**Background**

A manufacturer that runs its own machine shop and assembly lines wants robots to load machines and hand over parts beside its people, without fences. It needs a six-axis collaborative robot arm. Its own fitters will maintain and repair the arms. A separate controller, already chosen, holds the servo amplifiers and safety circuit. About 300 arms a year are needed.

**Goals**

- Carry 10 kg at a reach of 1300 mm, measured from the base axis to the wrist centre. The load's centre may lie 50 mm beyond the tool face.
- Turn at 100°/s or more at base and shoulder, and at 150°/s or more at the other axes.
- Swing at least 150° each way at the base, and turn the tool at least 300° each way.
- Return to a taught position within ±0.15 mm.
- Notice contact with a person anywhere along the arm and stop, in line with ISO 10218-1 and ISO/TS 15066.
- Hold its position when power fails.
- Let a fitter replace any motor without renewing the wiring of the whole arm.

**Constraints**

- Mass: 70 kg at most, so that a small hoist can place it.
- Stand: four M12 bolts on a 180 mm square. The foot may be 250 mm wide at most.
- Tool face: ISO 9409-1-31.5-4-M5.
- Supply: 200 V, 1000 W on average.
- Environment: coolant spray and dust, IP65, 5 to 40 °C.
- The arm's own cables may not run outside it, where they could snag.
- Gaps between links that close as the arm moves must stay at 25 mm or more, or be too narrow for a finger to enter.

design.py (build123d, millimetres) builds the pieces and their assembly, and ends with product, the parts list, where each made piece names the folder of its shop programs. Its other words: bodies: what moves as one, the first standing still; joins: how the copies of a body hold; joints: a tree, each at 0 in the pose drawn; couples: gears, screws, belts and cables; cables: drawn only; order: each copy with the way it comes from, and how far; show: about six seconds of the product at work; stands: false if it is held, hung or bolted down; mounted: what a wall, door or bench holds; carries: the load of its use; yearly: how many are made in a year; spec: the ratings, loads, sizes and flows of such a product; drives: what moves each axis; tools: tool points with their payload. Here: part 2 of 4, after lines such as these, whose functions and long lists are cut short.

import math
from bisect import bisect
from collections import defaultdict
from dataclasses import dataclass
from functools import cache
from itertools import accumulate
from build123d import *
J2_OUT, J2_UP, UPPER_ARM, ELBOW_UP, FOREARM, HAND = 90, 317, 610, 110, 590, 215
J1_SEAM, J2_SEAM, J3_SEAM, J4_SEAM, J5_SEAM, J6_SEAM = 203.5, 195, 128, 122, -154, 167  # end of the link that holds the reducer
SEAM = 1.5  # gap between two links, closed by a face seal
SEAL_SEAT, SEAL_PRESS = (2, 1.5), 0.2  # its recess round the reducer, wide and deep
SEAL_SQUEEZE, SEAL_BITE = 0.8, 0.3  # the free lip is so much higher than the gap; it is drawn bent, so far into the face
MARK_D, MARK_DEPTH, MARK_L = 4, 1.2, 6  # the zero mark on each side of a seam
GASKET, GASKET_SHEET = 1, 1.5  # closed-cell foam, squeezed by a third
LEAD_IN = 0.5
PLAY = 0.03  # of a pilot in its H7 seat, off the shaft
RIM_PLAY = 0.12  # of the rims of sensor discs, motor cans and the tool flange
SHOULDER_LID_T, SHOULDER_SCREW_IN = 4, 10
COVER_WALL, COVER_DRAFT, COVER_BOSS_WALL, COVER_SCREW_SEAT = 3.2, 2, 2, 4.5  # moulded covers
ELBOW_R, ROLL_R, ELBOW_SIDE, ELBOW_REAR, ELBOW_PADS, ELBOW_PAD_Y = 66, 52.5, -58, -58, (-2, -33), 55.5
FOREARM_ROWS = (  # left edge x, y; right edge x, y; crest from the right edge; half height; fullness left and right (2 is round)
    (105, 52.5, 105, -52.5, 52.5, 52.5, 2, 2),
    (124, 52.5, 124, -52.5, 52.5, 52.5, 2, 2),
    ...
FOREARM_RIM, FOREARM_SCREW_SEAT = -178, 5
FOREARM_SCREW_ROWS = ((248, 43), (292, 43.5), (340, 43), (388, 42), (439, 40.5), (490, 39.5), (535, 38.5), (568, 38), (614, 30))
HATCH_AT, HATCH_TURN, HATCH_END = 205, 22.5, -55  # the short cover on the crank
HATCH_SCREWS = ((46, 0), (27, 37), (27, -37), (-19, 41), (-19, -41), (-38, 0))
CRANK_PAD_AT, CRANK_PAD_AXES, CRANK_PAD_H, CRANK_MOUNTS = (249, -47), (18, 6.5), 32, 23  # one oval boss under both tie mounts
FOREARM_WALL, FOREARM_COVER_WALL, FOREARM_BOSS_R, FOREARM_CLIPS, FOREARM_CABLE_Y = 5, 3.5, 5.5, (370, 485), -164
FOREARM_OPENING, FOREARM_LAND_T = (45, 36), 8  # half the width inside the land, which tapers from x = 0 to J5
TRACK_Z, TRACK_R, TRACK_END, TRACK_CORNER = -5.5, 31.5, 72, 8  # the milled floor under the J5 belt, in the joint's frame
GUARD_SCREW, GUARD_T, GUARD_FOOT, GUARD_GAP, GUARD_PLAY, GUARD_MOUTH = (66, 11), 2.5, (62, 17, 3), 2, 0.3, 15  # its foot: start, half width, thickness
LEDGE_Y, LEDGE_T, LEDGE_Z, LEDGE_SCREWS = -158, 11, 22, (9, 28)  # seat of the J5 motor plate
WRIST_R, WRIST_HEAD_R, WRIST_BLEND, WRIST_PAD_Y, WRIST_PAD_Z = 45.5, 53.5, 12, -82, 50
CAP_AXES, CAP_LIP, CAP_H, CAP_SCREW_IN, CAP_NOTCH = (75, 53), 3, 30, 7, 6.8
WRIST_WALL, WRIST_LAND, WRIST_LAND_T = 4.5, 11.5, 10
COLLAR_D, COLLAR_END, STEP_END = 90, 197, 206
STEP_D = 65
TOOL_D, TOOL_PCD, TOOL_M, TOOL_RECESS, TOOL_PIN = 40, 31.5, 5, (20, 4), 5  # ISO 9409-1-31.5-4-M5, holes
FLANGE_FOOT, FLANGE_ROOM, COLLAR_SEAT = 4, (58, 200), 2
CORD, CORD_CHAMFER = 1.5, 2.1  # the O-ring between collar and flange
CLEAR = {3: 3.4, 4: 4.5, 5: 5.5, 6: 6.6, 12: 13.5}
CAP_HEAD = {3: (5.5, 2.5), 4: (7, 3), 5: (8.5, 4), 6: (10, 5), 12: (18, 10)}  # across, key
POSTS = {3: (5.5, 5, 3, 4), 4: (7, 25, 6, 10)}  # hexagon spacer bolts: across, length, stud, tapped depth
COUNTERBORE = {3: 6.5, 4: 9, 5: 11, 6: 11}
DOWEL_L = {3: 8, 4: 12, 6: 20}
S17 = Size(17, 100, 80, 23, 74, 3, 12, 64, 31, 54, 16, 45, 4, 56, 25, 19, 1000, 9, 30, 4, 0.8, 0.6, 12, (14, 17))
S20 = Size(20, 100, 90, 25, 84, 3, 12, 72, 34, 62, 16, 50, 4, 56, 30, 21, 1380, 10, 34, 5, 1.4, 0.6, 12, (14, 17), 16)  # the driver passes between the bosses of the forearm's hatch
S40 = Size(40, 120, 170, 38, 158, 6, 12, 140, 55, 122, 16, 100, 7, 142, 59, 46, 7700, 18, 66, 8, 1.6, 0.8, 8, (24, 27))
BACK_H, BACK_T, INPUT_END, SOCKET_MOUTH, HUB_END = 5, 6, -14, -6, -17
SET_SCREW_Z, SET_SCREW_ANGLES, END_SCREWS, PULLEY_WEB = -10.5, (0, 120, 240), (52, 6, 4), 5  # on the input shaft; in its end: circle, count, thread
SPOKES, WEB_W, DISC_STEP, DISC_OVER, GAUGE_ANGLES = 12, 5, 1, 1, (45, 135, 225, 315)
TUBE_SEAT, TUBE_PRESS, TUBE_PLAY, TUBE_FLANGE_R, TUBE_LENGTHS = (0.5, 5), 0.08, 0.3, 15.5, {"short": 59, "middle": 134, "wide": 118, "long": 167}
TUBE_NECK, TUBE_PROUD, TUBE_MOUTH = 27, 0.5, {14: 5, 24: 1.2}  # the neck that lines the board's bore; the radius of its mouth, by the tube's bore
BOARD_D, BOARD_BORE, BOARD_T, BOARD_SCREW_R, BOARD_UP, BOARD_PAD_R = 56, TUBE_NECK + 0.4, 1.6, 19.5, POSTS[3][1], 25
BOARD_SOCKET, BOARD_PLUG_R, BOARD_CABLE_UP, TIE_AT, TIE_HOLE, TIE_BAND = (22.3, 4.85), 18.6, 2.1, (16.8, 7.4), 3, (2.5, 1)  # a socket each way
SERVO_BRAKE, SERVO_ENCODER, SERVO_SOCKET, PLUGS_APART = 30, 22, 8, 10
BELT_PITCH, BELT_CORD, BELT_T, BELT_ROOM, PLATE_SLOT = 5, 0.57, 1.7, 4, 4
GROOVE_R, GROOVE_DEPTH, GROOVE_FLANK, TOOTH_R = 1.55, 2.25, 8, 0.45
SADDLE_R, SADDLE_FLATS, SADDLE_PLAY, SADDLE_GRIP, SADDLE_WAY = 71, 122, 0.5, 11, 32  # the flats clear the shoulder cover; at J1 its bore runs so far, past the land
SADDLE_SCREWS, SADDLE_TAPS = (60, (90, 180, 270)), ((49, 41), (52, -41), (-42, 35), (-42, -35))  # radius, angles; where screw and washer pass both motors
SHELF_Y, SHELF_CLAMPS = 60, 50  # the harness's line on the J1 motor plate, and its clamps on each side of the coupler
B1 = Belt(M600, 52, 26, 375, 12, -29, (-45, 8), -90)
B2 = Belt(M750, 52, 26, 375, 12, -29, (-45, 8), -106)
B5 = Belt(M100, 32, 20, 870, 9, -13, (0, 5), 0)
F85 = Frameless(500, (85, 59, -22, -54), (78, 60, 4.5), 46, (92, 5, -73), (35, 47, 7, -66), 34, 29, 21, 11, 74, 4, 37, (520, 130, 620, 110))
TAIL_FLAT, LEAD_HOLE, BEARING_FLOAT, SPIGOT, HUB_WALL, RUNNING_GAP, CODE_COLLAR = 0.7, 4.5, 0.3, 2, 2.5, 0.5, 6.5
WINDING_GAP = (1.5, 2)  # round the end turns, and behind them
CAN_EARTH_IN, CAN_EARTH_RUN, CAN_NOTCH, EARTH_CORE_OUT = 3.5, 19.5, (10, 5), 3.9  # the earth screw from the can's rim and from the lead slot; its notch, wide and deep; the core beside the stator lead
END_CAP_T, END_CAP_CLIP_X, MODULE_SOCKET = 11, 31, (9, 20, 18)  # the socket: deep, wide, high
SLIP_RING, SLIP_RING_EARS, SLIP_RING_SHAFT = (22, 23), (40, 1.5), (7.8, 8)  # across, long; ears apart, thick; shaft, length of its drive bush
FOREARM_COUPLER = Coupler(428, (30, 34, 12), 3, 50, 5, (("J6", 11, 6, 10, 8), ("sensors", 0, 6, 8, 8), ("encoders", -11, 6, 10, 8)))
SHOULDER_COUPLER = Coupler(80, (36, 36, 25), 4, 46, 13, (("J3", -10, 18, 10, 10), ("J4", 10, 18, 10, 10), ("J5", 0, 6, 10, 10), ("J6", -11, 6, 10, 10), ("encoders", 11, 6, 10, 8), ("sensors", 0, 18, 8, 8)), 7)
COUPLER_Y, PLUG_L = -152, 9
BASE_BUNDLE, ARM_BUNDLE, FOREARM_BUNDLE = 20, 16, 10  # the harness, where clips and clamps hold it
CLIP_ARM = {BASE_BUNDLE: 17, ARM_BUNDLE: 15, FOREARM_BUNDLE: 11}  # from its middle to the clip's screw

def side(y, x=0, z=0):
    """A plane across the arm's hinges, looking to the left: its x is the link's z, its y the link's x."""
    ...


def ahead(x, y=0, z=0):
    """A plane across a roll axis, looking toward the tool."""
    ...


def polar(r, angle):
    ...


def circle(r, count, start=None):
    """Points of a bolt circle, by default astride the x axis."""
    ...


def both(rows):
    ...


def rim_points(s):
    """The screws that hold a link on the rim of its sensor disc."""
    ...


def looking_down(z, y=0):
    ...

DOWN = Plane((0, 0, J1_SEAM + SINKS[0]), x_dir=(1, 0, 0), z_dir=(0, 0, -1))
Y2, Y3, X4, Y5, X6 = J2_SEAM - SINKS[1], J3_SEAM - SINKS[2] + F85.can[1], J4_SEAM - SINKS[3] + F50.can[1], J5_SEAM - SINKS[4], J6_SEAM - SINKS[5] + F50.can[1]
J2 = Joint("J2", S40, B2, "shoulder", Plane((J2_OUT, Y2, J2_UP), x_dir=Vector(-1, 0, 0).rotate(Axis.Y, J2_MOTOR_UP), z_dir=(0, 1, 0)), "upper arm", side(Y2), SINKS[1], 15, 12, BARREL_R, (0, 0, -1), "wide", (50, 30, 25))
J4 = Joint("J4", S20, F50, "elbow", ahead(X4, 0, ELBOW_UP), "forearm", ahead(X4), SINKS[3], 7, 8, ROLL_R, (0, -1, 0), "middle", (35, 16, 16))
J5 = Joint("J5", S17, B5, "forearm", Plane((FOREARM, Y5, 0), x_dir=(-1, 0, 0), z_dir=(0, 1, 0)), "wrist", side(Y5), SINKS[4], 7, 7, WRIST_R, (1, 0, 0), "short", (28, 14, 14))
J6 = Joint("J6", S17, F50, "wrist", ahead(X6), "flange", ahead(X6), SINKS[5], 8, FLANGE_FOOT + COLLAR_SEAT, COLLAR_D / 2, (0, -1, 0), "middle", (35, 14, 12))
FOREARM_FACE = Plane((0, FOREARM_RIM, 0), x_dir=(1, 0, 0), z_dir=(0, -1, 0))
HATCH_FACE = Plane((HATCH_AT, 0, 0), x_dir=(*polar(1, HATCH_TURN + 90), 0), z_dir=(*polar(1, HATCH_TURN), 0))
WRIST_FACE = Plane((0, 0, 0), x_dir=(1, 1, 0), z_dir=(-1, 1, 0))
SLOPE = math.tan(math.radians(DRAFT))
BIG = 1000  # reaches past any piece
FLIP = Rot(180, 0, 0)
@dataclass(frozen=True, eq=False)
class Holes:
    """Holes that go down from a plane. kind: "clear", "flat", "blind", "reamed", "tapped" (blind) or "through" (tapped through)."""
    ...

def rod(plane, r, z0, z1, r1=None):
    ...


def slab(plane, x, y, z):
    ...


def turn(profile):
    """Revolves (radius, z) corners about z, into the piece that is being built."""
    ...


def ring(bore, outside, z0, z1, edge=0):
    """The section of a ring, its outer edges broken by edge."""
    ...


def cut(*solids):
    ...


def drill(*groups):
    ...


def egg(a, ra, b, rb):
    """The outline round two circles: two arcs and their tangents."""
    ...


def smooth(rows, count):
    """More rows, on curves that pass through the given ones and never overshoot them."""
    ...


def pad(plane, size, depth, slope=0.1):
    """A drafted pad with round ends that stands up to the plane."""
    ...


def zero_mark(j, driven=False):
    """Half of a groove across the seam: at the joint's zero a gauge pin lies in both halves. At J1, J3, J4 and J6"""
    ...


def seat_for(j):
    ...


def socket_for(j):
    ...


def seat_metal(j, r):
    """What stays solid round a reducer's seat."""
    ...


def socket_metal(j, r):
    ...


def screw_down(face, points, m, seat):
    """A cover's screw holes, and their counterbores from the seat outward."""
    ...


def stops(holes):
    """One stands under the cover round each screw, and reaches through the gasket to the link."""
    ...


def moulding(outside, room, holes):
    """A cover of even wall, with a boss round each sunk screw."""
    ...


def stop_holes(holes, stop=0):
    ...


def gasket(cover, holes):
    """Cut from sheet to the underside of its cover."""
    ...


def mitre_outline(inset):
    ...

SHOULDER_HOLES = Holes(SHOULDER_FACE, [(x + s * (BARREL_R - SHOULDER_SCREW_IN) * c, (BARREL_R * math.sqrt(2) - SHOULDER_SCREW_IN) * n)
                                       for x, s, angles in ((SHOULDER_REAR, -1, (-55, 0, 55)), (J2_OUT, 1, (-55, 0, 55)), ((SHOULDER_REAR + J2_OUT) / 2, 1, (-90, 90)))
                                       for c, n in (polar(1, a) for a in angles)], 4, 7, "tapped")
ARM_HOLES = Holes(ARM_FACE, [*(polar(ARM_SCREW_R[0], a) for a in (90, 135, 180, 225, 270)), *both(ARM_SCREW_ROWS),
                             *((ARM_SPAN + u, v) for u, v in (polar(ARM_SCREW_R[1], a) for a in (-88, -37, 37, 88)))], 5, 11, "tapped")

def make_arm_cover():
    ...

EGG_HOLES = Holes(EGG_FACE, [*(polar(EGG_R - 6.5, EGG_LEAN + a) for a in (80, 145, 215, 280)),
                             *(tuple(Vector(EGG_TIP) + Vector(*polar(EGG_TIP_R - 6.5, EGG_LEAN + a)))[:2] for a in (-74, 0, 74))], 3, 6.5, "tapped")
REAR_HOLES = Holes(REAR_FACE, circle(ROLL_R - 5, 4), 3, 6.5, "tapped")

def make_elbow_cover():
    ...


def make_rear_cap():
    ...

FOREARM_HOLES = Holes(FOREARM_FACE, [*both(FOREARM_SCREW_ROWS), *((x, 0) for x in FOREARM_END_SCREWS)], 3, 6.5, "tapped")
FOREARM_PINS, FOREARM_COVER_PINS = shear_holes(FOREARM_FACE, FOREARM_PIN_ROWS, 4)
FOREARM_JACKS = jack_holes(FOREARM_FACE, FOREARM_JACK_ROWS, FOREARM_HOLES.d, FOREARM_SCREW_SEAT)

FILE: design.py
TRACK = Plane(J5.seat.location * Pos(0, 0, TRACK_Z) * FLIP)
GUARD_HOLES = Holes(TRACK, both([GUARD_SCREW]), 3, 6, "tapped")
HATCH_HOLES = Holes(HATCH_FACE, HATCH_SCREWS, 3, 6.5, "tapped")
CRANK_PAD = side(CRANK_PAD_AT[1], CRANK_PAD_AT[0])
CRANK_PAD_HOLES = Holes(CRANK_PAD, [(s * CRANK_MOUNTS / 2, 0) for s in (1, -1)], 4, 7, "tapped")
LEDGE_HOLES = Holes(Plane((FOREARM - B5.centres, LEDGE_Y, 0), x_dir=(1, 0, 0), z_dir=(0, -1, 0)), both([(s * LEDGE_SCREWS[0], LEDGE_SCREWS[1]) for s in (1, -1)]), 4, LEDGE_T + 0.2, "through")
FOREARM_CLIP_HOLES = Holes(Plane((0, FOREARM_CABLE_Y + 1, 0), x_dir=(1, 0, 0), z_dir=(0, -1, 0)), [(x, CLIP_ARM[FOREARM_BUNDLE]) for x in FOREARM_CLIPS], 3, 7, "tapped")
FOREARM_COUPLER_HOLES = Holes(FOREARM_FACE.offset(FOREARM_RIM - COUPLER_Y), both([(FOREARM_COUPLER.at, FOREARM_COUPLER.ears / 2)]), 3, 7, "tapped")


def forearm_arch(ax, ay, bx, by, crest, half, n_left, n_right):
    """The upper half of an upright section, from the left edge to the right. Flat flanks lean in by the draft."""
    a, b = Vector(ax, ay), Vector(bx, by)
    way = (a - b).normalized()
    top, quarters, lean = b + way * crest, [], SLOPE * min(n_left - 2, 1.5)
    for reach, n in (((a - top).length, n_left), (-crest, n_right)):
        unit = [(math.cos(k * math.pi / 400) ** (2 / n) if k < 200 else 0, math.sin(k * math.pi / 400) ** (2 / n)) for k in range(201)]
        fine = [top + way * ((reach - math.copysign(lean * half * s, reach)) * c) + Vector(0, 0, half * s) for c, s in unit]
        run = [0, *accumulate((q - p).length for p, q in zip(fine, fine[1:]))]
        spots = [(bisect(run, s := run[-1] * k / 7) - 1, s) for k in range(1, 7)]
        quarters.append([fine[0], *(fine[i] + (fine[i + 1] - fine[i]) * ((s - run[i]) / (run[i + 1] - run[i])) for i, s in spots), fine[-1]])
    points = quarters[0] + quarters[1][-2::-1]
    ways = [(Vector(0, 0, up) - way * lean).normalized() * (p - q).length for up, p, q in ((1, *points[:2]), (-1, *points[-2:]))]
    return Edge.make_spline(points, ways, parameters=list(range(len(points))), scale=False)


@cache
def forearm_skin(wall=0):
    rows = smooth(FOREARM_ROWS, 30)
    if wall:
        near = [(rows[max(k - 1, 0)], rows[min(k + 1, len(rows) - 1)]) for k in range(len(rows))]
        inward = lambda p, q, i: Vector(q[i + 1] - p[i + 1], p[i] - q[i]).normalized() * wall
        rows = [[r[0] + (u := inward(p, q, 0)).X, r[1] + u.Y, r[2] - (v := inward(p, q, 2)).X, r[3] - v.Y, r[4] - wall, r[5] - wall, *r[6:]] for r, (p, q) in zip(rows, near)]
        rows[-1][0] = rows[-1][2] = FOREARM
    arches = [forearm_arch(*row) for row in rows]
    with BuildPart() as skin:
        add(Solid.make_loft([Wire([arch, arch.mirror(Plane.XY)]) for arch in arches]))
        add(Solid.revolve(Face(Wire([arches[-1], Edge.make_line(arches[-1] @ 1, arches[-1] @ 0)])), 180, Axis((FOREARM, 0, 0), (0, 1, 0))))
    return skin.part


def hatch_notch(face_gap=0, end_gap=0):
    return slab(HATCH_FACE, (HATCH_END + end_gap, 80), (-60, 60), (face_gap, 40))


def crank_pad(stock=0):
    return Solid.make_loft([CRANK_PAD.offset(-h) * Wire.make_ellipse(*(r + h / 20 for r in CRANK_PAD_AXES)) for h in (-stock, CRANK_PAD_H)], ruled=True)


@cache
def forearm_outside(stock=0):
    with BuildPart() as body:
        add(forearm_skin())
        add(rod(J5.seat, WRIST_R, -12, J5.end_z))
        add(crank_pad(stock))
    return body.part


@cache
def forearm_room():
    with BuildPart() as room:
        add(forearm_skin(FOREARM_WALL))
        cut(socket_metal(J4, ROLL_R + 1), seat_metal(J5, WRIST_R + 2))
        add(rod(J4.out, S20.pcd / 2 + 4.5, J4.rim_z + J4.flange, HATCH_AT - X4 + 20))  # the driver's way to the J4 screws
        cut(slab(HATCH_FACE, (HATCH_END - 6, HATCH_END + 7), (-60, 60), (-6, 40)))
        cut(*(place * rod(Plane.XY, FOREARM_BOSS_R, -10, 30) for h in (FOREARM_HOLES, FOREARM_PINS, HATCH_HOLES) for place in h.places()))
        land = FOREARM_FACE.offset(-FOREARM_LAND_T)  # it ties the cover's bosses together, and feeds them as the casting freezes
        opening = Solid.extrude(land * Face(egg((0, 0), FOREARM_OPENING[0], (FOREARM, 0), FOREARM_OPENING[1])), land.z_dir * 30)
        cut(slab(land, (FOREARM_SCREW_ROWS[0][0], BIG), (-60, 60), (0, 30)) - opening)
        cut(slab(HATCH_FACE, (HATCH_END, HATCH_SCREWS[-1][0]), (-4, 4), (-10, 30)))
        cut(*(slab(LEDGE_HOLES.plane, (-17, 17), sorted((s * LEDGE_Z, s * 60)), (-LEDGE_T, 0)) for s in (1, -1)))
        cut(*(place * rod(Plane.XY, 7, -35, 0, 4) for h in (FOREARM_CLIP_HOLES, FOREARM_COUPLER_HOLES) for place in h.places()))
        cut(*(place * rod(Plane.XY, 7, -35, J5.ring + TRACK_Z, 4) for place in GUARD_HOLES.places()))
    return room.part


def track_outline(inset=0):
    """The milled floor behind the J5 seat: the belt's edge stays 2 mm clear of it, and the reducer's screws end under it."""
    with BuildSketch() as outline:
        Circle(TRACK_R - inset)
        Rectangle(TRACK_END - inset, 2 * (TRACK_R - inset), align=(Align.MIN, Align.CENTER))
        if inset < TRACK_CORNER:
            fillet(outline.vertices().group_by(Axis.X)[-1], TRACK_CORNER - inset)
    return outline.sketch


def make_forearm():
    with BuildPart() as forearm:
        add(forearm_outside())
        split(bisect_by=FOREARM_FACE, keep=Keep.BOTTOM)
        split(bisect_by=ahead(J4_SEAM + SEAM), keep=Keep.TOP)
        cut(hatch_notch())
        cut(forearm_room())
        cut(rod(J5.seat, WRIST_R + 1, J5.end_z, 20))
        socket_for(J4)
        seat_for(J5)
        extrude(TRACK * track_outline(), amount=20, mode=Mode.SUBTRACT)
        drill(FOREARM_HOLES, FOREARM_PINS, GUARD_HOLES, HATCH_HOLES, CRANK_PAD_HOLES, LEDGE_HOLES, FOREARM_CLIP_HOLES, FOREARM_COUPLER_HOLES)
    return forearm.part


@cache
def forearm_cover_room():
    with BuildPart() as room:
        add(forearm_skin(FOREARM_COVER_WALL))
        split(bisect_by=FOREARM_FACE.offset(-3), keep=Keep.TOP)
        cut(*(place * rod(Plane.XY, FOREARM_BOSS_R + 0.7, -5, 20, FOREARM_BOSS_R + 1.7) for h in (FOREARM_HOLES, FOREARM_PINS) for place in h.places()))
    return room.part


@cache
def make_forearm_cover():
    with BuildPart() as cover:
        add(forearm_skin())
        split(bisect_by=FOREARM_FACE.offset(GASKET), keep=Keep.TOP)
        cut(forearm_cover_room())
        add(stops(FOREARM_HOLES))
        drill(*screw_down(FOREARM_FACE, FOREARM_HOLES.points, 3, FOREARM_SCREW_SEAT), FOREARM_JACKS, FOREARM_COVER_PINS)
    return cover.part


def hatch_body(wall=0):
    with BuildPart() as body:
        add(forearm_skin(wall))
        split(bisect_by=HATCH_FACE.offset(0 if wall else GASKET), keep=Keep.TOP)
        split(bisect_by=Plane(HATCH_FACE.location * Pos(HATCH_END + 0.5 + wall, 0) * Rot(0, 90 + COVER_DRAFT, 0)), keep=Keep.TOP)
    return body.part


@cache
def make_hatch():
    rib = Plane(HATCH_FACE.location * Pos((HATCH_END + HATCH_SCREWS[-1][0]) / 2, 0, -1) * FLIP)  # ties the middle boss to the end wall
    return moulding(hatch_body(), hatch_body(FOREARM_COVER_WALL) - pad(rib, (18, 2), 30, SLOPE), HATCH_HOLES)


# ---- Wrist: two flared barrels in a mitre, under a domed cap ----
def cap_outline(inset=0):
    return Wire.make_ellipse(CAP_AXES[0] - inset, CAP_AXES[1] - inset)


WRIST_HOLES = Holes(WRIST_FACE, [((CAP_AXES[0] - CAP_SCREW_IN) * c, (CAP_AXES[1] - CAP_SCREW_IN) * s) for c, s in (polar(1, a) for a in (0, 50, 90, 130, 180, 230, 270, 310))], 3, 6.5, "tapped")
WRIST_PAD = Plane((0, WRIST_PAD_Y, WRIST_PAD_Z))
WRIST_PAD_HOLES = Holes(WRIST_PAD, [(10, 0), (-10, 0)], 3, 3.5, "tapped")


def horn(plane, r, head_r, flare, length):
    """A barrel that widens toward the wrist centre."""
    with BuildPart() as barrel:
        with BuildSketch(Plane(plane.origin, x_dir=plane.z_dir, z_dir=plane.y_dir)):
            with BuildLine():
                Polyline((flare[0], head_r), (-75, head_r), (-75, 0), (length, 0), (length, r), (flare[1], r))
                Spline((flare[1], r), (flare[0], head_r), tangents=((-1, 0), (-1, 0)))
            make_face()
        revolve(axis=Axis(plane.origin, plane.z_dir))
    return barrel.part


@cache
def wrist_skin(wall=0):
    with BuildPart() as skin:
        add(horn(ahead(0), WRIST_R - wall, WRIST_HEAD_R - wall, (15, 125), J6_SEAM))
        add(horn(Plane.XZ, WRIST_R - wall, WRIST_HEAD_R - 1.5 - wall, (20, 115), -J5_SEAM - SEAM))
        fillet([e for e in skin.edges(Select.NEW) if e.center().Y < 0], WRIST_BLEND + wall)
        if not wall:
            add(pad(WRIST_PAD, (30, 7), 6.5))
    return skin.part


@cache
def wrist_room():
    with BuildPart() as room:
        add(wrist_skin(WRIST_WALL))
        split(bisect_by=WRIST_FACE.offset(-WRIST_LAND_T), keep=Keep.BOTTOM)
        cut(socket_metal(J5, WRIST_R), seat_metal(J6, WRIST_R))
        add(rod(side(0), S17.pcd / 2 + 3.2, -70, -10))  # the driver's way to the J5 screws
        extrude(WRIST_FACE.offset(1) * Face(cap_outline(WRIST_LAND)), amount=-WRIST_LAND_T - 1, dir=WRIST_FACE.z_dir)
    return room.part


def make_wrist():
    with BuildPart() as wrist:
        add(wrist_skin())
        split(bisect_by=WRIST_FACE, keep=Keep.BOTTOM)
        cut(wrist_room())
        socket_for(J5)
        seat_for(J6)
        drill(WRIST_HOLES, WRIST_PAD_HOLES)
    return wrist.part


def dome(inset, z, height):
    a, b = CAP_AXES[0] - inset, CAP_AXES[1] - inset
    return Solid.make_loft([WRIST_FACE.offset(z + height * s) * Wire.make_ellipse(a * c, b * c) for c, s in (polar(1, angle) for angle in (0, 14, 28, 42, 56, 68, 78, 86))])


@cache
def make_wrist_cap():
    """Each screw sits in a notch that is open toward the rim, so that the steep dome leaves no knife edge outside it."""
    a, b = (half - CAP_SCREW_IN for half in CAP_AXES)
    with BuildPart() as outside:
        extrude(WRIST_FACE.offset(GASKET) * Face(cap_outline()), amount=CAP_LIP, dir=WRIST_FACE.z_dir)
        add(dome(2, GASKET + 1, CAP_H))
        for (x, y), seat in zip(WRIST_HOLES.points, WRIST_HOLES.places(COVER_SCREW_SEAT)):
            outward = seat * Rot(0, 0, math.degrees(math.atan2(y / b ** 2, x / a ** 2)))
            cut(pad(Plane(outward * Pos(CAP_SCREW_IN / 2, 0) * FLIP), (CAP_SCREW_IN + CAP_NOTCH, CAP_NOTCH), CAP_H, SLOPE))
    return moulding(outside.part, dome(2 + COVER_WALL, GASKET - 1, CAP_H + 2 - COVER_WALL), WRIST_HOLES)


# ---- Collar and tool flange, in the frame of J6 ----
FOOT_Z = J6.rim_z + FLANGE_FOOT
RIM_POINTS = rim_points(S17)
TOOL_FACE = Plane.XY.offset(HAND - X6)
FLANGE_HOLES = [Holes(Plane.XY.offset(FOOT_Z), RIM_POINTS, CLEAR[3], FLANGE_FOOT), Holes(Plane.XY.offset(FOOT_Z), [(S17.pcd / 2, 0)], 3, FLANGE_FOOT, "reamed"),
                Holes(TOOL_FACE, circle(TOOL_PCD / 2, 4), TOOL_M, 8, "tapped"), Holes(TOOL_FACE, [(TOOL_PCD / 2, 0)], TOOL_PIN, 6, "reamed")]
COLLAR_HOLES = [Holes(Plane.XY.offset(COLLAR_END - X6), RIM_POINTS, CLEAR[3], COLLAR_END - X6 - FOOT_Z),
                Holes(Plane.XY.offset(COLLAR_END - X6), RIM_POINTS, COUNTERBORE[3], COLLAR_END - X6 - J6.rim_z - J6.flange, "flat")]
COLLAR_MARK = Holes(Plane(Pos(0, 0, J6.end_z + SEAM) * FLIP), zero_mark(J6, driven=True).points, MARK_D, MARK_L, "flat")


def flange_profile():
    e, face, step, foot, room, recess = LEAD_IN, HAND - X6, STEP_END - X6, (S17.d + DISC_OVER - RIM_PLAY) / 2, FLANGE_ROOM[0] / 2, TOOL_RECESS[0] / 2
    return [(0, FLANGE_ROOM[1] - X6), (room, FLANGE_ROOM[1] - X6), (room, J6.rim_z + 2.3), (S17.hub_r - 0.5, J6.rim_z + 2.3), (S17.hub_r + S17.spoke, J6.rim_z + 0.5), (S17.hub_r + S17.spoke, J6.rim_z), (foot, J6.rim_z), (foot, FOOT_Z - e), (foot - e, FOOT_Z),
            (STEP_D / 2, FOOT_Z), (STEP_D / 2, step - e), (STEP_D / 2 - e, step), (TOOL_D / 2, step), (TOOL_D / 2, face - e), (TOOL_D / 2 - e, face),
            (recess + e, face), (recess, face - e), (recess, face - TOOL_RECESS[1]), (0, face - TOOL_RECESS[1])]


def make_tool_flange():
    with BuildPart() as flange:
        turn(flange_profile())
        drill(*FLANGE_HOLES)
    return flange.part


def collar_profile():
    e, mouth, end, r, bore, hole = LEAD_IN, J6.end_z + SEAM, COLLAR_END - X6, COLLAR_D / 2, (S17.d + DISC_OVER) / 2, STEP_D / 2 + 0.1
    return [(bore + e, mouth), (r - e, mouth), (r, mouth + e), (r, end - 2 * e), (r - 2 * e, end), (hole, end), (hole, FOOT_Z + CORD_CHAMFER), (hole + CORD_CHAMFER, FOOT_Z), (bore, FOOT_Z), (bore, mouth + e)]


def make_collar():
    with BuildPart() as collar:
        turn(collar_profile())
        drill(*COLLAR_HOLES, COLLAR_MARK)
    return collar.part


# ---- Gaskets, drawn as cut ----
def make_shoulder_cover_gasket():
    """Narrow between the screws, so that it doesn't lift the flat rim of the cover."""
    with BuildPart() as sheet:
        with BuildSketch():
            add(mitre_outline(0.5))
            add(mitre_outline(SHOULDER_SCREW_IN - 3.5), mode=Mode.SUBTRACT)
            with Locations(*SHOULDER_HOLES.points):
                Circle(COUNTERBORE[4] / 2 + COVER_BOSS_WALL)
        extrude(amount=GASKET_SHEET)
        drill(stop_holes(SHOULDER_HOLES))
    return sheet.part


def make_arm_cover_gasket():
    return gasket(make_arm_cover(), ARM_HOLES)


def make_elbow_cover_gasket():
    return gasket(make_elbow_cover(), EGG_HOLES)


def make_rear_cap_gasket():
    return gasket(make_rear_cap(), REAR_HOLES)


def make_forearm_cover_gasket():
    return gasket(make_forearm_cover(), FOREARM_HOLES)


def make_hatch_gasket():
    return gasket(make_hatch(), HATCH_HOLES)


def make_wrist_cap_gasket():
    return gasket(make_wrist_cap(), WRIST_HOLES)


# ---- Pieces that the maker turns and cuts for the joints, each in its joint's frame ----
def disc_profile(s):
    e, r, back, front, recess, hole = LEAD_IN, (s.d + DISC_OVER - RIM_PLAY) / 2, s.length, s.length + s.disc_t, s.length + s.pilot_h + 0.5, (s.tube[1] + TUBE_SEAT[0]) / 2
    hub, rim = s.hub_r - 0.5, s.hub_r + s.spoke + 0.5
    return [(hole, recess), (s.pilot / 2, recess), (s.pilot / 2, back + e), (s.pilot / 2 + e, back), (hub, back), (hub, back + DISC_STEP), (r, back + DISC_STEP),
            (r, front - e), (r - e, front), (rim, front), (rim, front - DISC_STEP), (hole + e, front - DISC_STEP), (hole, front - DISC_STEP - e)]


def disc_slots(s):
    """Middle radius of the spokes; first and last angle of each window between two of them, and of the slot across each web."""
    r = s.hub_r + s.spoke / 2
    spokes = [GAUGE_ANGLES[0] + k * 360 / SPOKES for k in range(SPOKES + 1)]
    half = lambda a: math.degrees(math.asin(((WEB_W if a % 360 in GAUGE_ANGLES else s.neck) + s.spoke) / 2 / r))
    return r, [(a + half(a), b - half(b)) for a, b in zip(spokes, spokes[1:])], [(a - half(a) - 1, a + half(a) + 1) for a in GAUGE_ANGLES]


def web_faces(s):
    """The webs lie at half height, where the spokes don't bend under a tilting load."""
    return s.length + (s.disc_t - s.web) / 2, s.length + (s.disc_t + s.web) / 2


def disc_holes(s):
    rim = Plane.XY.offset(s.length + s.disc_t)
    hub, t = rim.offset(-DISC_STEP), s.disc_t - DISC_STEP
    return [Holes(hub, circle(s.out_pcd / 2, s.out_screws), CLEAR[s.m], t), Holes(rim, rim_points(s), s.m, t, "through"),
            Holes(rim, [(s.pcd / 2, 0)], s.m, DOWEL_L[s.m] - s.m, "reamed"), Holes(hub, circle(BOARD_SCREW_R, 3), 3, t - s.pilot_h - 0.5, "through")]


def make_sensor_disc(s):
    """The hub takes the reducer's torque and the rim gives it to the link. Eight thin necks between them are stiff against tilt and soft
    in torsion, so that four thin webs shear, 0.2 to 0.6 mV/V at the rated torque. Opposite gauges form a bridge: tilt and side load cancel in it."""
    (r, windows, slots), (back, front), top = disc_slots(s), web_faces(s), s.length + s.disc_t
    with BuildPart() as disc:
        turn(disc_profile(s))
        for arcs, z0, z1 in ((windows, s.length, top), (slots, s.length, back), (slots, front, top)):
            with BuildSketch(Plane.XY.offset(z0)) as outline:
                for first, last in arcs:
                    SlotArc(Edge.make_circle(r, start_angle=first, end_angle=last), s.spoke)
            extrude(outline.sketch, amount=z1 - z0, mode=Mode.SUBTRACT)
        drill(*disc_holes(s))
    return disc.part


TUBE_TOP = BOARD_UP + BOARD_T + TUBE_PROUD


def tube_profile(j):
    bore, r, length = j.size.tube[0] / 2, j.size.tube[1] / 2, TUBE_LENGTHS[j.tube]
    seat, lip = r + (TUBE_SEAT[0] + TUBE_PRESS) / 2, TUBE_FLANGE_R
    return [(bore + LEAD_IN, -length), (r - LEAD_IN, -length), (r, LEAD_IN - length), (r, -TUBE_SEAT[1] - 1), (seat, -TUBE_SEAT[1]), (seat, 0), (lip, 0), (lip, BOARD_UP),
            (TUBE_NECK / 2, BOARD_UP), (TUBE_NECK / 2, TUBE_TOP), (bore, TUBE_TOP), (bore, LEAD_IN - length)]


def make_guard_tube(j):
    """Keeps the harness off the fast input shaft, and with its neck off the board's edge. z = 0 is the face of the sensor's hub; the board holds its flange down."""
    with BuildPart() as tube:
        turn(tube_profile(j))
        fillet(tube.faces().sort_by(Axis.Z)[-1].inner_wires().edges(), TUBE_MOUTH[j.size.tube[0]])
    return tube.part

def make_sensor_board():
    with BuildPart() as board:
        with BuildSketch():
            Circle(BOARD_D / 2)
            Circle(BOARD_BORE / 2, mode=Mode.SUBTRACT)
            with Locations(*circle(BOARD_SCREW_R, 3)):
                Circle(1.6, mode=Mode.SUBTRACT)
            with Locations(*both([TIE_AT])):
                Circle(TIE_HOLE / 2, mode=Mode.SUBTRACT)
        extrude(amount=BOARD_T)
    return board.part


def radial(angle, r, z):
    """A plane at radius r that looks away from the axis."""
    return Plane((*polar(r, angle), z), x_dir=(0, 0, 1), z_dir=(*polar(1, angle), 0))


def hub_screw(s):
    return 3 if s.shaft <= 30 else 4


def hub_r(s):
    return s.shaft / 2 + 1.5 * hub_screw(s)


def hub_holes(s, r, kind="through"):
    """For three set screws, whose ends stand in holes of the input shaft."""
    return [Holes(radial(a, r, SET_SCREW_Z), [(0, 0)], hub_screw(s), r - s.shaft / 2 + 0.3, kind) for a in SET_SCREW_ANGLES]


def tip_r(teeth):
    return teeth * BELT_PITCH / math.pi / 2 - BELT_CORD


def groove_side(teeth, offset=0):
    """Half a 5GT groove on the x axis, or a path that far beside it: its root, both ends of the flank, and where the tooth's rounding ends."""
    tip, out, across = tip_r(teeth), Vector(*polar(1, GROOVE_FLANK)), Vector(*polar(1, GROOVE_FLANK + 90))
    centre = Vector(tip - GROOVE_DEPTH + GROOVE_R, 0)
    foot = centre + across * (GROOVE_R + TOOTH_R)
    corner = foot + out * (math.sqrt((tip - TOOTH_R) ** 2 - foot.dot(across) ** 2) - foot.dot(out))
    return centre - Vector(GROOVE_R - offset, 0), centre + across * (GROOVE_R - offset), corner - across * (TOOTH_R + offset), corner.normalized() * (tip + offset)


def grooves(teeth, z0, z1):
    root, low, high, top = groove_side(teeth)
    other = lambda p: Vector(p.X, -p.Y)
    with BuildSketch() as gap:
        with BuildLine():
            ThreePointArc(other(low), root, low)
            for turn_over in (Vector, other):
                flank = Line(turn_over(low), turn_over(high))
                TangentArc(turn_over(high), turn_over(top), tangent=flank % 1)
            Polyline(top, top + Vector(1, 0), other(top) + Vector(1, 0), other(top))
        make_face()
    with BuildSketch(Plane.XY.offset(z0)) as gaps:
        with PolarLocations(0, teeth):
            add(gap.sketch)
    extrude(gaps.sketch, amount=z1 - z0, dir=(0, 0, 1), mode=Mode.SUBTRACT)


def pulley_span(b):
    return b.middle - b.width / 2 - 1, b.middle + b.width / 2 + 1


END_HOLES = Holes(Plane(Pos(0, 0, INPUT_END) * FLIP), circle(END_SCREWS[0] / 2, END_SCREWS[1]), END_SCREWS[2], 8, "flat")
PULLEY_HOLES = Holes(END_HOLES.plane.offset(PULLEY_WEB), END_HOLES.points, CLEAR[END_HOLES.d], PULLEY_WEB)


def pulley_profile():
    e, r, (z0, z1), pilot, bore = LEAD_IN, tip_r(B2.large), pulley_span(B2), S40.shaft / 2, S40.bore / 2 - 1
    room, hub, web = pilot + 1, pilot + 5, INPUT_END - PULLEY_WEB
    return [(room, z0), (r, z0), (r, z1), (hub, z1), (hub, SOCKET_MOUTH), (pilot + e, SOCKET_MOUTH), (pilot, SOCKET_MOUTH - e), (pilot, INPUT_END), (bore, INPUT_END), (bore, web), (room, web)]


def make_input_pulley():
    """For J1 and J2: piloted on the input shaft and bolted to its end. It has no flanges, so that the belt slides on with the motor."""
    with BuildPart() as pulley:
        turn(pulley_profile())
        grooves(B2.large, *pulley_span(B2))
        drill(PULLEY_HOLES)
    return pulley.part


SADDLE_TOP = Plane(Pos(0, 0, sum(B2.plate)) * FLIP)
SADDLE_H = -sum(B2.plate) - BACK_H
SADDLE_HOLES = Holes(SADDLE_TOP, [polar(SADDLE_SCREWS[0], a) for a in SADDLE_SCREWS[1]], CLEAR[6], SADDLE_H)
PLATE_HOLES = Holes(SADDLE_TOP, [(x, -y) for x, y in SADDLE_TAPS], 5, 11, "tapped")
SADDLE_BORES = Holes(SADDLE_TOP, SADDLE_HOLES.points, COUNTERBORE[6], SADDLE_H - SADDLE_GRIP, "flat")


def belt_outline(b, extra):
    return egg((0, 0), tip_r(b.large) + extra, (b.centres, 0), tip_r(b.small) + extra)


def saddle_profile():
    e, bore, r, top, foot = LEAD_IN, tip_r(B2.large) + BELT_T + BELT_ROOM - 0.05, (J2.ring_bore - SADDLE_PLAY) / 2, sum(B2.plate), -BACK_H - SADDLE_GRIP
    return [(bore, top), (SADDLE_R - e, top), (SADDLE_R, top + e), (SADDLE_R, foot), (r, foot + r - SADDLE_R), (r, -BACK_H - e), (r - e, -BACK_H), (bore, -BACK_H)]


def make_motor_saddle():
    """Carries the plate of the J1 or J2 motor, and leads its heat into the shoulder: it stands in the bore behind the reducer's seat, in heat paste."""
    with BuildPart() as saddle:
        turn(saddle_profile())
        extrude(Face(belt_outline(B2, BELT_T + BELT_ROOM)), amount=SADDLE_H + BACK_H, dir=(0, 0, -1), mode=Mode.SUBTRACT)
        cut(*(slab(SADDLE_TOP, (-BIG, BIG), sorted((s * SADDLE_FLATS / 2, s * BIG)), (-SADDLE_BORES.depth, 0)) for s in (1, -1)))
        drill(SADDLE_HOLES, SADDLE_BORES, PLATE_HOLES)
    return saddle.part


def motor_holes(b, at=0):
    return Holes(Plane.XY.offset(b.plate[1]), [(at + x, y) for x, y in circle(b.motor.pcd / 2, 4, 45 + b.twist)], b.motor.m, b.plate[1], "through")


SHELF = Plane((0, SHELF_Y, DOWN.origin.Z - B1.plate[0]))  # the top of the J1 motor plate, in the shoulder
SHELF_BUNDLES = {BASE_BUNDLE: SHOULDER_COUPLER.at - SHELF_CLAMPS, ARM_BUNDLE: SHOULDER_COUPLER.at + SHELF_CLAMPS}
SHOULDER_COUPLER_HOLES = Holes(SHELF, both([(SHOULDER_COUPLER.at, SHOULDER_COUPLER.ears / 2)]), SHOULDER_COUPLER.m, B1.plate[1], "through")
SHELF_HOLES = Holes(Plane.XY.offset(B1.plate[1]), [(x, -SHELF_Y - y) for x, y in (*SHOULDER_COUPLER_HOLES.points, *((x, CLIP_ARM[d]) for d, x in SHELF_BUNDLES.items()))], 4, B1.plate[1], "through")


def plate_holes(b):
    return [motor_holes(b, b.centres), *[SHELF_HOLES] * (b is B1)]


def make_motor_plate(b):
    """Lies on the saddle; its slots set the belt's tension. The origin is on the joint's axis. At J1 it also carries a coupler and two clamps."""
    taps = [p for h in plate_holes(b) for p in h.points]
    with BuildPart() as plate:
        with BuildSketch():
            near, far = ([(x + dx, y + dy) for x, y in points for dx, dy in circle(r, 8)] for points, r in ((SADDLE_TAPS, 12), (taps, 9)))
            Polygon(*hull(near + far), align=None)
            Circle(S40.tube[1] / 2 + PLATE_SLOT, mode=Mode.SUBTRACT)
            with Locations((b.centres, 0)):
                Circle(b.motor.pilot / 2 + 0.15, mode=Mode.SUBTRACT)
            with Locations(*SADDLE_TAPS):
                SlotCenterToCenter(PLATE_SLOT, CLEAR[PLATE_HOLES.d] + 0.5, mode=Mode.SUBTRACT)
        extrude(amount=b.plate[1])
        drill(*plate_holes(b))
    return plate.part


def hull(points):
    """The corners of the outline round some points, counter-clockwise."""
    out = []
    for run in (sorted(points), sorted(points, reverse=True)):
        part = []
        for p in run:
            while len(part) > 1 and (Vector(part[-1]) - Vector(part[-2])).cross(Vector(p) - Vector(part[-2])).Z <= 1e-6:
                part.pop()
            part.append(p)
        out += part[:-1]
    return out


def make_wrist_motor_plate():
    with BuildPart() as plate:
        with BuildSketch():
            add(Face(Wire.make_polygon(hull([(x + dx, y + dy) for x, y in (*LEDGE_HOLES.points, *motor_holes(B5).points) for dx, dy in circle(8, 8)]))))
            Circle(B5.motor.pilot / 2 + 0.15, mode=Mode.SUBTRACT)
            with Locations(*LEDGE_HOLES.points):
                SlotCenterToCenter(PLATE_SLOT, CLEAR[4], mode=Mode.SUBTRACT)
        extrude(amount=B5.plate[1])
        drill(motor_holes(B5))
    return plate.part


def make_pulley_guard():
    """A printed hood that leads the harness over the J5 input pulley and into the guard tube. It stands on the belt's milled track: on a wall
    between the two runs, on a leg at each side, and on its screwed foot."""
    flange, wall, (toe, half, thick) = tip_r(B5.large) + 2.5, TRACK_R - GUARD_PLAY, GUARD_FOOT
    under, inside, socket = pulley_span(B5)[0] - 1 - GUARD_GAP, flange + 1.6, (S17.tube[1] + 2 * GUARD_PLAY) / 2
    top, collar, end = under - GUARD_T, S17.shaft / 2 - 1.5, TRACK_END - GUARD_PLAY
    with BuildPart() as guard:
        turn([(inside, TRACK_Z), (wall, TRACK_Z), (wall, top), (GUARD_MOUTH / 2, top), (GUARD_MOUTH / 2, under), (socket, under), (socket, INPUT_END - 2.5), (socket + LEAD_IN, INPUT_END - 2),
              (collar, INPUT_END - 2), (collar, under), (inside, under)])
        fillet(guard.faces().sort_by(Axis.Z)[0].inner_wires().edges(), GUARD_T - 0.1)
        cut(slab(Plane.XY, (-BIG, -12), (-BIG, BIG), (top, 0)) - rod(Plane.XY, flange + 1, top, 0))  # clears the cover's bosses
        cut(*(slab(Plane.XY, (4, BIG), sorted((s * (half + 2), s * BIG)), (under, 0)) for s in (1, -1)))  # the belt's two runs
        with BuildSketch(Plane.XZ) as ramp:
            Polygon((half, top), (wall, top), (toe, TRACK_Z - thick), (end, TRACK_Z - thick), (end, TRACK_Z), (toe - 1, TRACK_Z), (wall - 1, under), (half, under), align=None)
            fillet([v for v in ramp.vertices() if math.dist((v.X, v.Y), (wall, top)) < 0.01], 10)
        extrude(amount=half, both=True)
        drill(Holes(Plane.XY.offset(TRACK_Z), GUARD_HOLES.points, CLEAR[GUARD_HOLES.d], thick))
    return guard.part


def spigot_r(f):
    """The pilots by which can, brake, encoder and end cap centre each other."""
    return f.bearing[1] / 2 - 1.5


def can_profile(j):
    s, f, e = j.size, j.motor, LEAD_IN
    outside, flange, back = f.can
    r, stator, seat, step, pilot, floor = (s.d - RIM_PLAY) / 2, f.stator[0] / 2, (f.bearing[1] + PLAY) / 2, f.stator[2] + 2, spigot_r(f), f.bearing[3] - BEARING_FLOAT
    relief, room = f.turns[0] / 2 + WINDING_GAP[0], f.stator[3] - WINDING_GAP[1]  # the stator stops on the rim of its laminations
    return [(pilot + e, back), (outside / 2 - e, back), (outside / 2, back + e), (outside / 2, -flange), (r - e, -flange), (r, e - flange), (r, 0), (s.back_d / 2 + e, 0), (s.back_d / 2, -e),
            (s.back_d / 2, step), (stator, step - 1), (stator, f.stack[0]), (relief, f.stack[0]), (relief, room), (seat + e, room), (seat, room - e), (seat, floor), (pilot, floor), (pilot, back + e)]


def can_notch(f):
    """The floor of the notch for the earth lug, under the brake; its x points away from the axis. And the lug's screw on it."""
    r = f.can[0] / 2 - CAN_EARTH_IN
    half = math.degrees(math.asin(CAN_EARTH_RUN / 2 / r))
    return Plane(looking_down(f.can[2] + CAN_NOTCH[1]).location * Rot(0, 0, 180 - half)), polar(r, -half)


def can_holes(j):
    s, f = j.size, j.motor
    back, (floor, screw) = looking_down(f.can[2]), can_notch(f)
    return [Holes(Plane.XY, circle(s.pcd / 2, s.case_screws), CLEAR[s.m], f.can[1]), Holes(back, circle(f.pcd / 2, 3, 0), f.m, 2 * f.m + 2, "tapped"),
            Holes(back, [(-f.lead_r, 0)], LEAD_HOLE, f.stator[3] + 0.5 - f.can[2], "flat"), Holes(floor, [screw], 4, 8, "tapped")]


def make_motor_can(j):
    """Left bare: its flange is clamped on the link's machined seat by the reducer's screws, and earths that link."""
    (floor, (x, _)), wide = can_notch(j.motor), CAN_NOTCH[0]
    with BuildPart() as can:
        turn(can_profile(j))
        with BuildSketch(floor):
            with Locations((x + wide, 0)):
                RectangleRounded(3 * wide, CAN_EARTH_RUN + wide, wide / 2)
        extrude(amount=CAN_NOTCH[1], mode=Mode.SUBTRACT)
        drill(*can_holes(j))
    return can.part


def module_back(f):
    return f.can[2] - f.brake - f.encoder


def journal_d(f):
    return f.bearing[0] + 0.01  # ground to k5


def rotor_shaft_profile(j, stock=0):
    s, f, e = j.size, j.motor, LEAD_IN
    journal, seat, shoulder, end = journal_d(f) / 2, (f.magnet_bore - 0.04) / 2, f.bearing[3] + f.bearing[2], module_back(f) - CODE_COLLAR
    hub, neck = hub_r(s), f.magnet_bore / 2 + 2  # the magnets' shoulder stays well inside the stator's bore
    return [(f.bore / 2, end), (f.tail / 2 - e, end), (f.tail / 2, end + e), (f.tail / 2, f.bearing[3] - 1), (journal + stock, f.bearing[3]), (journal + stock, shoulder), (journal + 1.5, shoulder), (journal + 1.5, f.stator[3]),
            (seat, f.stator[3] + 1), (seat, f.stator[2]), (neck, f.stator[2]), *([(neck, HUB_END), (hub, HUB_END)] if hub > neck else []), (hub, SOCKET_MOUTH),
            (s.shaft / 2 + e, SOCKET_MOUTH), (s.shaft / 2, SOCKET_MOUTH - e), (s.shaft / 2, INPUT_END), (f.bore / 2, INPUT_END)]


def make_rotor_shaft(j):
    f = j.motor
    with BuildPart() as shaft:
        turn(rotor_shaft_profile(j))
        cut(slab(Plane.XY, (f.tail / 2 - TAIL_FLAT, f.tail), (-f.tail, f.tail), (module_back(f) - CODE_COLLAR, f.can[2])))  # drives the brake hub and the code ring
        drill(*hub_holes(j.size, hub_r(j.size)))
    return shaft.part


def end_cap_face(f):
    return Plane(Pos(0, 0, module_back(f) - END_CAP_T) * FLIP)


def end_cap_profile(j):
    f, e = j.motor, LEAD_IN
    front, r, pilot, room, bore = module_back(f), f.can[0] / 2 - 1.5, spigot_r(f) - PLAY / 2, f.tail / 2 + HUB_WALL + RUNNING_GAP, (j.size.tube[1] + TUBE_PLAY) / 2
    back, floor = front - END_CAP_T, front - CODE_COLLAR - RUNNING_GAP
    return [(bore, back), (r - e, back), (r, back + e), (r, front), (pilot, front), (pilot, front + SPIGOT - e), (pilot - e, front + SPIGOT), (room, front + SPIGOT), (room, floor), (bore + e, floor), (bore, floor - e)]


def end_cap_holes(f):
    """The three long screws; the post of a clip on J3, or the two of the slip ring on J6."""
    taps = [(END_CAP_CLIP_X, CLIP_ARM[ARM_BUNDLE])] if f is F85 else both([(0, SLIP_RING_EARS[0] / 2)])
    return [Holes(end_cap_face(f), circle(f.pcd / 2, 3, 0), CLEAR[f.m], END_CAP_T), Holes(end_cap_face(f), taps, f.m, END_CAP_T, "through")]


def socket_outline(f, gap=0, reach=0):
    """The socket on a hollow encoder, or the notch that it stands in."""
    with BuildSketch() as outline:
        with Locations((-f.lead_r - 0.5 - reach / 2, 0)):
            RectangleRounded(MODULE_SOCKET[0] + 2 * gap + reach, MODULE_SOCKET[1] + 2 * gap, 3 + gap)
    return outline.sketch


def make_end_cap(j):
    """Closes a frameless motor, and is the bearing for the far end of its guard tube."""
    with BuildPart() as cap:
        turn(end_cap_profile(j))
        extrude(end_cap_face(j.motor) * socket_outline(j.motor, 0.5, 10), amount=END_CAP_T, dir=(0, 0, 1), mode=Mode.SUBTRACT)
        drill(*end_cap_holes(j.motor))
    return cap.part


# ---- Bought: reducers, in four parts each ----
def cup_r(s):
    return s.number * 1.27  # pitch radius of the strain wave teeth


def race(s, gap):
    """The crossed rollers, as a vee between the two rings."""
    r, z = s.out_d / 2 + gap, (BACK_T + s.flange) / 2
    return [(r, z - 2.5), (r + 2.5, z), (r, z + 2.5)]


def case_holes(s):
    return Holes(Plane.XY.offset(s.flange), circle(s.pcd / 2, s.case_screws), CLEAR[s.m], s.flange)


BACK_HOLES = Holes(Plane(Pos(0, 0, -BACK_H) * FLIP), SADDLE_HOLES.points, 6, 10, "flat")


def output_holes(s):
    return Holes(Plane.XY.offset(s.length), circle(s.out_pcd / 2, s.out_screws), s.m, 2.5 * s.m, "flat")


def make_flexspline(s):
    bore, back, r, cup = s.shaft / 2 + 0.03, (s.back_d - PLAY) / 2, (s.d - PLAY) / 2, cup_r(s)
    with BuildPart() as flexspline:
        turn([(bore, -BACK_H), (back - LEAD_IN, -BACK_H), (back, LEAD_IN - BACK_H), (back, 0), (r - LEAD_IN, 0), (r, LEAD_IN), (r, BACK_T), (cup, BACK_T), (cup, s.length - 7), (cup - 0.8, s.length - 7), (cup - 0.8, BACK_T), (bore, BACK_T)])
        drill(case_holes(s), *[BACK_HOLES] * (s is S40))
    return flexspline.part


def make_output_bearing(s):
    bore, r = s.out_d / 2 + 0.04, (s.d - PLAY) / 2
    with BuildPart() as outer:
        turn([(r, BACK_T), (r, s.flange - LEAD_IN), (r - LEAD_IN, s.flange), (bore, s.flange), *race(s, 0.04)[::-1], (bore, BACK_T)])
        drill(case_holes(s))
    return outer.part


def make_circular_spline(s):
    teeth, r, pilot, bore, nose = cup_r(s) + 0.05, s.out_d / 2, (s.pilot - PLAY) / 2, s.shaft / 2 + 0.03, s.length + s.pilot_h
    with BuildPart() as spline:
        turn([(teeth, BACK_T + 0.5), (r, BACK_T + 0.5), *race(s, 0), (r, s.length), (pilot, s.length), (pilot, nose - LEAD_IN), (pilot - LEAD_IN, nose), (bore, nose), (bore, s.length - 6.9), (teeth, s.length - 6.9)])
        drill(output_holes(s))
    return spline.part


def make_wave_generator(s):
    bore, r, cam, nose = s.bore / 2, (s.shaft - 0.02) / 2, cup_r(s) - 0.85, s.length + s.pilot_h - 0.5
    with BuildPart() as generator:
        turn([(bore, INPUT_END), (r - LEAD_IN, INPUT_END), (r, INPUT_END + LEAD_IN), (r, BACK_T + 0.1), (r + 3, BACK_T + 0.1), (r + 3, s.length - 16), (cam, s.length - 16), (cam, s.length - 7), (r, s.length - 7), (r, nose), (bore, nose)])
        drill(*([END_HOLES] if s is S40 else (Holes(h.plane, h.points, h.d + 0.1, h.d / 2, "flat") for h in hub_holes(s, s.shaft / 2))))
    return generator.part


# ---- Bought: housed servo motors, z = 0 on the mounting face, the shaft along +z ----
def servo_sections(m):
    """Where stator and brake end."""
    return -m.length + SERVO_BRAKE + SERVO_ENCODER, -m.length + SERVO_ENCODER


def servo_barrel(m, z0, z1):
    with BuildSketch(Plane.XY.offset(z0)) as outline:
        RegularPolygon(min(m.frame / 2, m.pcd / 2 - CAP_HEAD[m.m][0] / 2 - 0.5), 8, major_radius=False, rotation=22.5)
    extrude(outline.sketch, amount=z1 - z0)


def make_servo_stator(m):
    back = servo_sections(m)[0]
    with BuildPart() as stator:
        with BuildSketch():
            RectangleRounded(m.frame, m.frame, 2.5)
        extrude(amount=-m.flange)
        servo_barrel(m, back, -m.flange)
        add(rod(Plane.XY, (m.pilot - PLAY) / 2, 0, 2.5))
        cut(rod(Plane.XY, m.shaft / 2 + 0.03, back, 3), rod(Plane.XY, m.frame * 0.27 + 0.4, back + 5, -m.flange - 3))
        drill(Holes(Plane.XY, circle(m.pcd / 2, 4), CLEAR[m.m], m.flange))
    return stator.part


def make_servo_brake(m):
    front, back = servo_sections(m)
    with BuildPart() as brake:
        servo_barrel(m, back, front)
        cut(rod(Plane.XY, m.shaft / 2 + 0.5, back, front), rod(Plane.XY, m.frame * 0.35 + 0.5, front - 9.2, front - 5.8))
    return brake.part


def make_servo_encoder(m):
    front, r = servo_sections(m)[1], m.encoder_d / 2
    with BuildPart() as encoder:
        turn([(0, -m.length), (r - 2, -m.length), (r, 2 - m.length), (r, front), (r - 2, front), (r - 2, 2.5 - m.length), (0, 2.5 - m.length)])
        add(slab(Plane.XY, (r - 1.9, r + SERVO_SOCKET), (-PLUGS_APART, PLUGS_APART), (front - SERVO_ENCODER + 4, front - 4)))  # keyed sockets for motor lead and encoder bus
    return encoder.part


def key_body(m, play=0):
    """A parallel key in its shaft; z = 0 is its middle."""
    size, length, depth = m.key
    with BuildSketch(radial(0, m.shaft / 2 - depth, 0), mode=Mode.PRIVATE) as outline:
        SlotOverall(length + play, size + play)
    return extrude(outline.sketch, amount=size, mode=Mode.PRIVATE)


def make_key(m):
    with BuildPart() as key:
        add(key_body(m))
    return key.part


def make_servo_rotor(b):
    m = b.motor
    front, back = servo_sections(m)
    with BuildPart() as rotor:
        add(rod(Plane.XY, (m.shaft - 0.02) / 2, back - 8, m.shaft_l))
        add([rod(Plane.XY, m.frame * 0.27, front + 5.1, -m.flange - 3.1), rod(Plane.XY, m.frame * 0.35, front - 9, front - 6), rod(Plane.XY, m.encoder_d / 2 - 6, back - 8, back - 7)])
        cut(Pos(0, 0, abs(b.middle - b.plate[0])) * key_body(m, 0.01))
    return rotor.part


def key_top(m):
    return m.shaft / 2 - m.key[2] + m.key[0]


def key_screw_hole(b):
    return Holes(radial(0, tip_r(b.small), 0), [(0, 0)], 4, tip_r(b.small) - key_top(b.motor), "flat")


def flanged_pulley(teeth, width, bore, z):
    half, r = width / 2 + 1, tip_r(teeth)
    add(rod(Plane.XY, r, z - half, z + half))
    grooves(teeth, z - half, z + half)
    add([rod(Plane.XY, r + 2.5, z + half, z + half + 1), rod(Plane.XY, r + 2.5, z - half - 1, z - half)])
    cut(rod(Plane.XY, bore / 2, z - half - 1, z + half + 1))


def make_motor_pulley(b):
    half = b.motor.key[0] / 2 + 0.01
    with BuildPart() as pulley:
        flanged_pulley(b.small, b.width, b.motor.shaft, 0)
        cut(slab(Plane.XY, (0, key_top(b.motor) + 0.2), (-half, half), (-b.width, b.width)))
        drill(key_screw_hole(b))
    return pulley.part


WRIST_PULLEY_HOLES = hub_holes(S17, tip_r(B5.large), "flat")


def make_wrist_pulley():
    with BuildPart() as pulley:
        flanged_pulley(B5.large, B5.width, S17.shaft, B5.middle)
        drill(*WRIST_PULLEY_HOLES)
    return pulley.part


def make_belt(b):
    with BuildPart() as belt:  # its back, without the teeth
        with BuildSketch(Plane.XY.offset(b.middle)):
            for extra, mode in ((BELT_T, Mode.ADD), (0, Mode.SUBTRACT)):
                add(Face(belt_outline(b, extra)), mode=mode)
        extrude(amount=b.width / 2, both=True)
    return belt.part


def make_post(m):
    """Hexagon spacer bolt; z = 0 is the shoulder of its stud, which points to -z."""
    across, length, stud, tapped = POSTS[m]
    with BuildPart() as post:
        with BuildSketch():
            RegularPolygon(across / 2, 6, major_radius=False)
        extrude(amount=length)
        add(rod(Plane.XY, m / 2, -stud, 0))
        cut(rod(Plane.XY, m / 2, length - tapped, length))
    return post.part


# ---- Bought: frameless motors, hollow brakes, encoders and ball bearings, in the joint's frame ----
def make_frameless_stator(f):
    outside, bore, front, back = f.stator
    with BuildPart() as stator:
        turn(ring(bore, outside - 0.04, *f.stack, 0.5))
        with BuildSketch(Plane.XY.offset(back)) as slots:
            with PolarLocations(bore / 2, 12, 15):
                Rectangle((outside - bore) * 0.6, bore / 25)
        extrude(slots.sketch, amount=front - back, mode=Mode.SUBTRACT)
        for span in ((back, f.stack[0]), (f.stack[1], front)):
            turn(ring(f.turns[1], f.turns[0], *span))
    return stator.part


def make_magnet_rotor(f):
    with BuildPart() as rotor:
        turn(ring(f.magnet_bore, f.stator[1] - 0.8, f.stator[3] + 2, f.stator[2], 0.5))
    return rotor.part


def hollow_case(f, z0, z1):
    """The fixed part of a brake or encoder: a ring with a spigot in front, a recess behind, and a room for its disc."""
    e, r, middle, bore, pilot = LEAD_IN, f.can[0] / 2 - 1.5, (z0 + z1) / 2, f.tail / 2 + HUB_WALL + RUNNING_GAP, spigot_r(f)
    turn([(pilot + e, z0), (r - e, z0), (r, z0 + e), (r, z1 - e), (r - e, z1), (pilot - PLAY / 2, z1), (pilot - PLAY / 2, z1 + SPIGOT - e), (pilot - e, z1 + SPIGOT), (bore, z1 + SPIGOT),
          (bore, z0 + SPIGOT + 0.2), (pilot, z0 + SPIGOT + 0.2), (pilot, z0 + e)])
    cut(rod(Plane.XY, f.lead_r - 3.2, middle - 1.1, middle + 1.1))
    drill(Holes(Plane.XY.offset(z1), circle(f.pcd / 2, 3, 0), CLEAR[f.m], z1 - z0))


def hollow_disc(f, z0, z1, collar=0):
    low = z0 - collar if collar else z0 + 0.5
    add([rod(Plane.XY, f.tail / 2 + HUB_WALL, low, z1 - 0.5), rod(Plane.XY, f.lead_r - 3.6, (z0 + z1) / 2 - 1, (z0 + z1) / 2 + 1)])
    cut(rod(Plane.XY, f.tail / 2 + 0.02, low, z1) - slab(Plane.XY, (f.tail / 2 - TAIL_FLAT + 0.02, f.tail), (-f.tail, f.tail), (low, z1)))


def make_brake_body(f):
    with BuildPart() as body:
        hollow_case(f, f.can[2] - f.brake, f.can[2])
        cut(slab(Plane.XY, (-f.can[0], LEAD_HOLE / 2 - f.lead_r), (-LEAD_HOLE / 2, LEAD_HOLE / 2), (f.can[2] - f.brake, f.can[2])))
    return body.part


def make_brake_disc(f):
    with BuildPart() as disc:
        hollow_disc(f, f.can[2] - f.brake, f.can[2])
    return disc.part


def make_encoder_body(f):
    back = module_back(f)
    with BuildPart() as body:
        hollow_case(f, back, back + f.encoder)
        extrude(Plane.XY.offset(back) * socket_outline(f), amount=MODULE_SOCKET[2], dir=(0, 0, -1))  # keyed sockets for motor lead and encoder bus
        cut(slab(Plane.XY, (-f.can[0], LEAD_HOLE / 2 - f.lead_r), (-3, 7), (back, back + f.encoder)))
    return body.part


def code_ring_hole(f):
    """The set screw that locks the code ring on the shaft's flat."""
    return Holes(radial(0, f.tail / 2 + HUB_WALL, module_back(f) - CODE_COLLAR + 3), [(0, 0)], 3, HUB_WALL + TAIL_FLAT, "flat")


def make_code_ring(f):
    with BuildPart() as disc:
        hollow_disc(f, module_back(f), module_back(f) + f.encoder, CODE_COLLAR)
        drill(code_ring_hole(f))
    return disc.part


def make_bearing_ring(f, inner):
    bore, outside, width, _ = f.bearing
    parting = bore + 0.317 * (outside - bore)
    with BuildPart() as half:
        turn(ring(bore, parting, 0, width) if inner else ring(parting + 0.06, outside, 0, width, 0.3))
    return half.part


# ---- Bought: seals, gauges, fittings and screws ----
def make_face_seal(j):
    """A seal maker moulds it to size. It is pressed into the recess round the reducer; its lip runs on the faced end of the driven link, beside the pilot."""
    bore, r, deep, lip = j.size.d / 2 + 0.1, j.seal_d / 2, SEAL_SEAT[1], SEAM + SEAL_BITE
    with BuildPart() as seal:
        turn([(bore, -deep), (r + SEAL_PRESS / 2, -deep), (r + SEAL_PRESS / 2, 0), (bore + 1, 0), (r, lip - 0.6), (r, lip), (r - 0.6, lip), (bore, 0.4)])
    return seal.part


GAUGE = (2.6, 5, 0.3)


def make_strain_gauge():
    with BuildPart() as gauge:
        Box(*GAUGE, align=(Align.CENTER, Align.CENTER, Align.MIN))
    return gauge.part


def make_cable_tie():
    """Holds both cables at a board's sockets."""
    (wide, thick), inside, high = TIE_BAND, TIE_AT[1] - TIE_BAND[1] / 2, BOARD_CABLE_UP + 1.5
    with BuildPart() as tie:
        add(slab(Plane.XY, (-wide / 2, wide / 2), (-inside - thick, inside + thick), (-BOARD_T - thick, high + thick)))
        add(slab(Plane.XY, (-2, 2), (-2, 2), (high, high + 3)))
        cut(slab(Plane.XY, (-wide, wide), (-inside, inside), (-BOARD_T, high)))
    return tie.part


def make_p_clip(bundle, ratchet=False):
    """Origin under its screw."""
    m, arm = 4 if bundle > 15 else 3, CLIP_ARM[bundle]
    loop = Plane((0, -arm, 1 + bundle / 2 * ratchet), z_dir=(1, 0, 0))
    with BuildPart() as clip:
        add([rod(loop, bundle / 2 + 1, -5, 5), slab(Plane.XY, (-5, 5), (-arm, m + 0.5), (0, 2))])
        if ratchet:
            add(slab(Plane.XY, (-5, 5), (-arm, bundle / 2 + 2 - arm), (0, bundle / 2 + 4)))
        cut(rod(loop, bundle / 2, -5, 5), rod(Plane.XY, CLEAR[m] / 2, 0, 2))
    return clip.part


MOUNT, MOUNT_SEAT = (22, 14, 6.5), 3


def make_tie_mount():
    length, width, height = MOUNT
    with BuildPart() as mount:
        with BuildSketch():
            RectangleRounded(length, width, 2)
        extrude(amount=height, taper=5)
        cut(slab(Plane.XY, (-5, 5), (-width, width), (MOUNT_SEAT, height)), slab(Plane.XY, (-length, length), (-3, 3), (MOUNT_SEAT, MOUNT_SEAT + 1.8)), rod(Plane.XY, CLEAR[4] / 2, 0, height))
    return mount.part
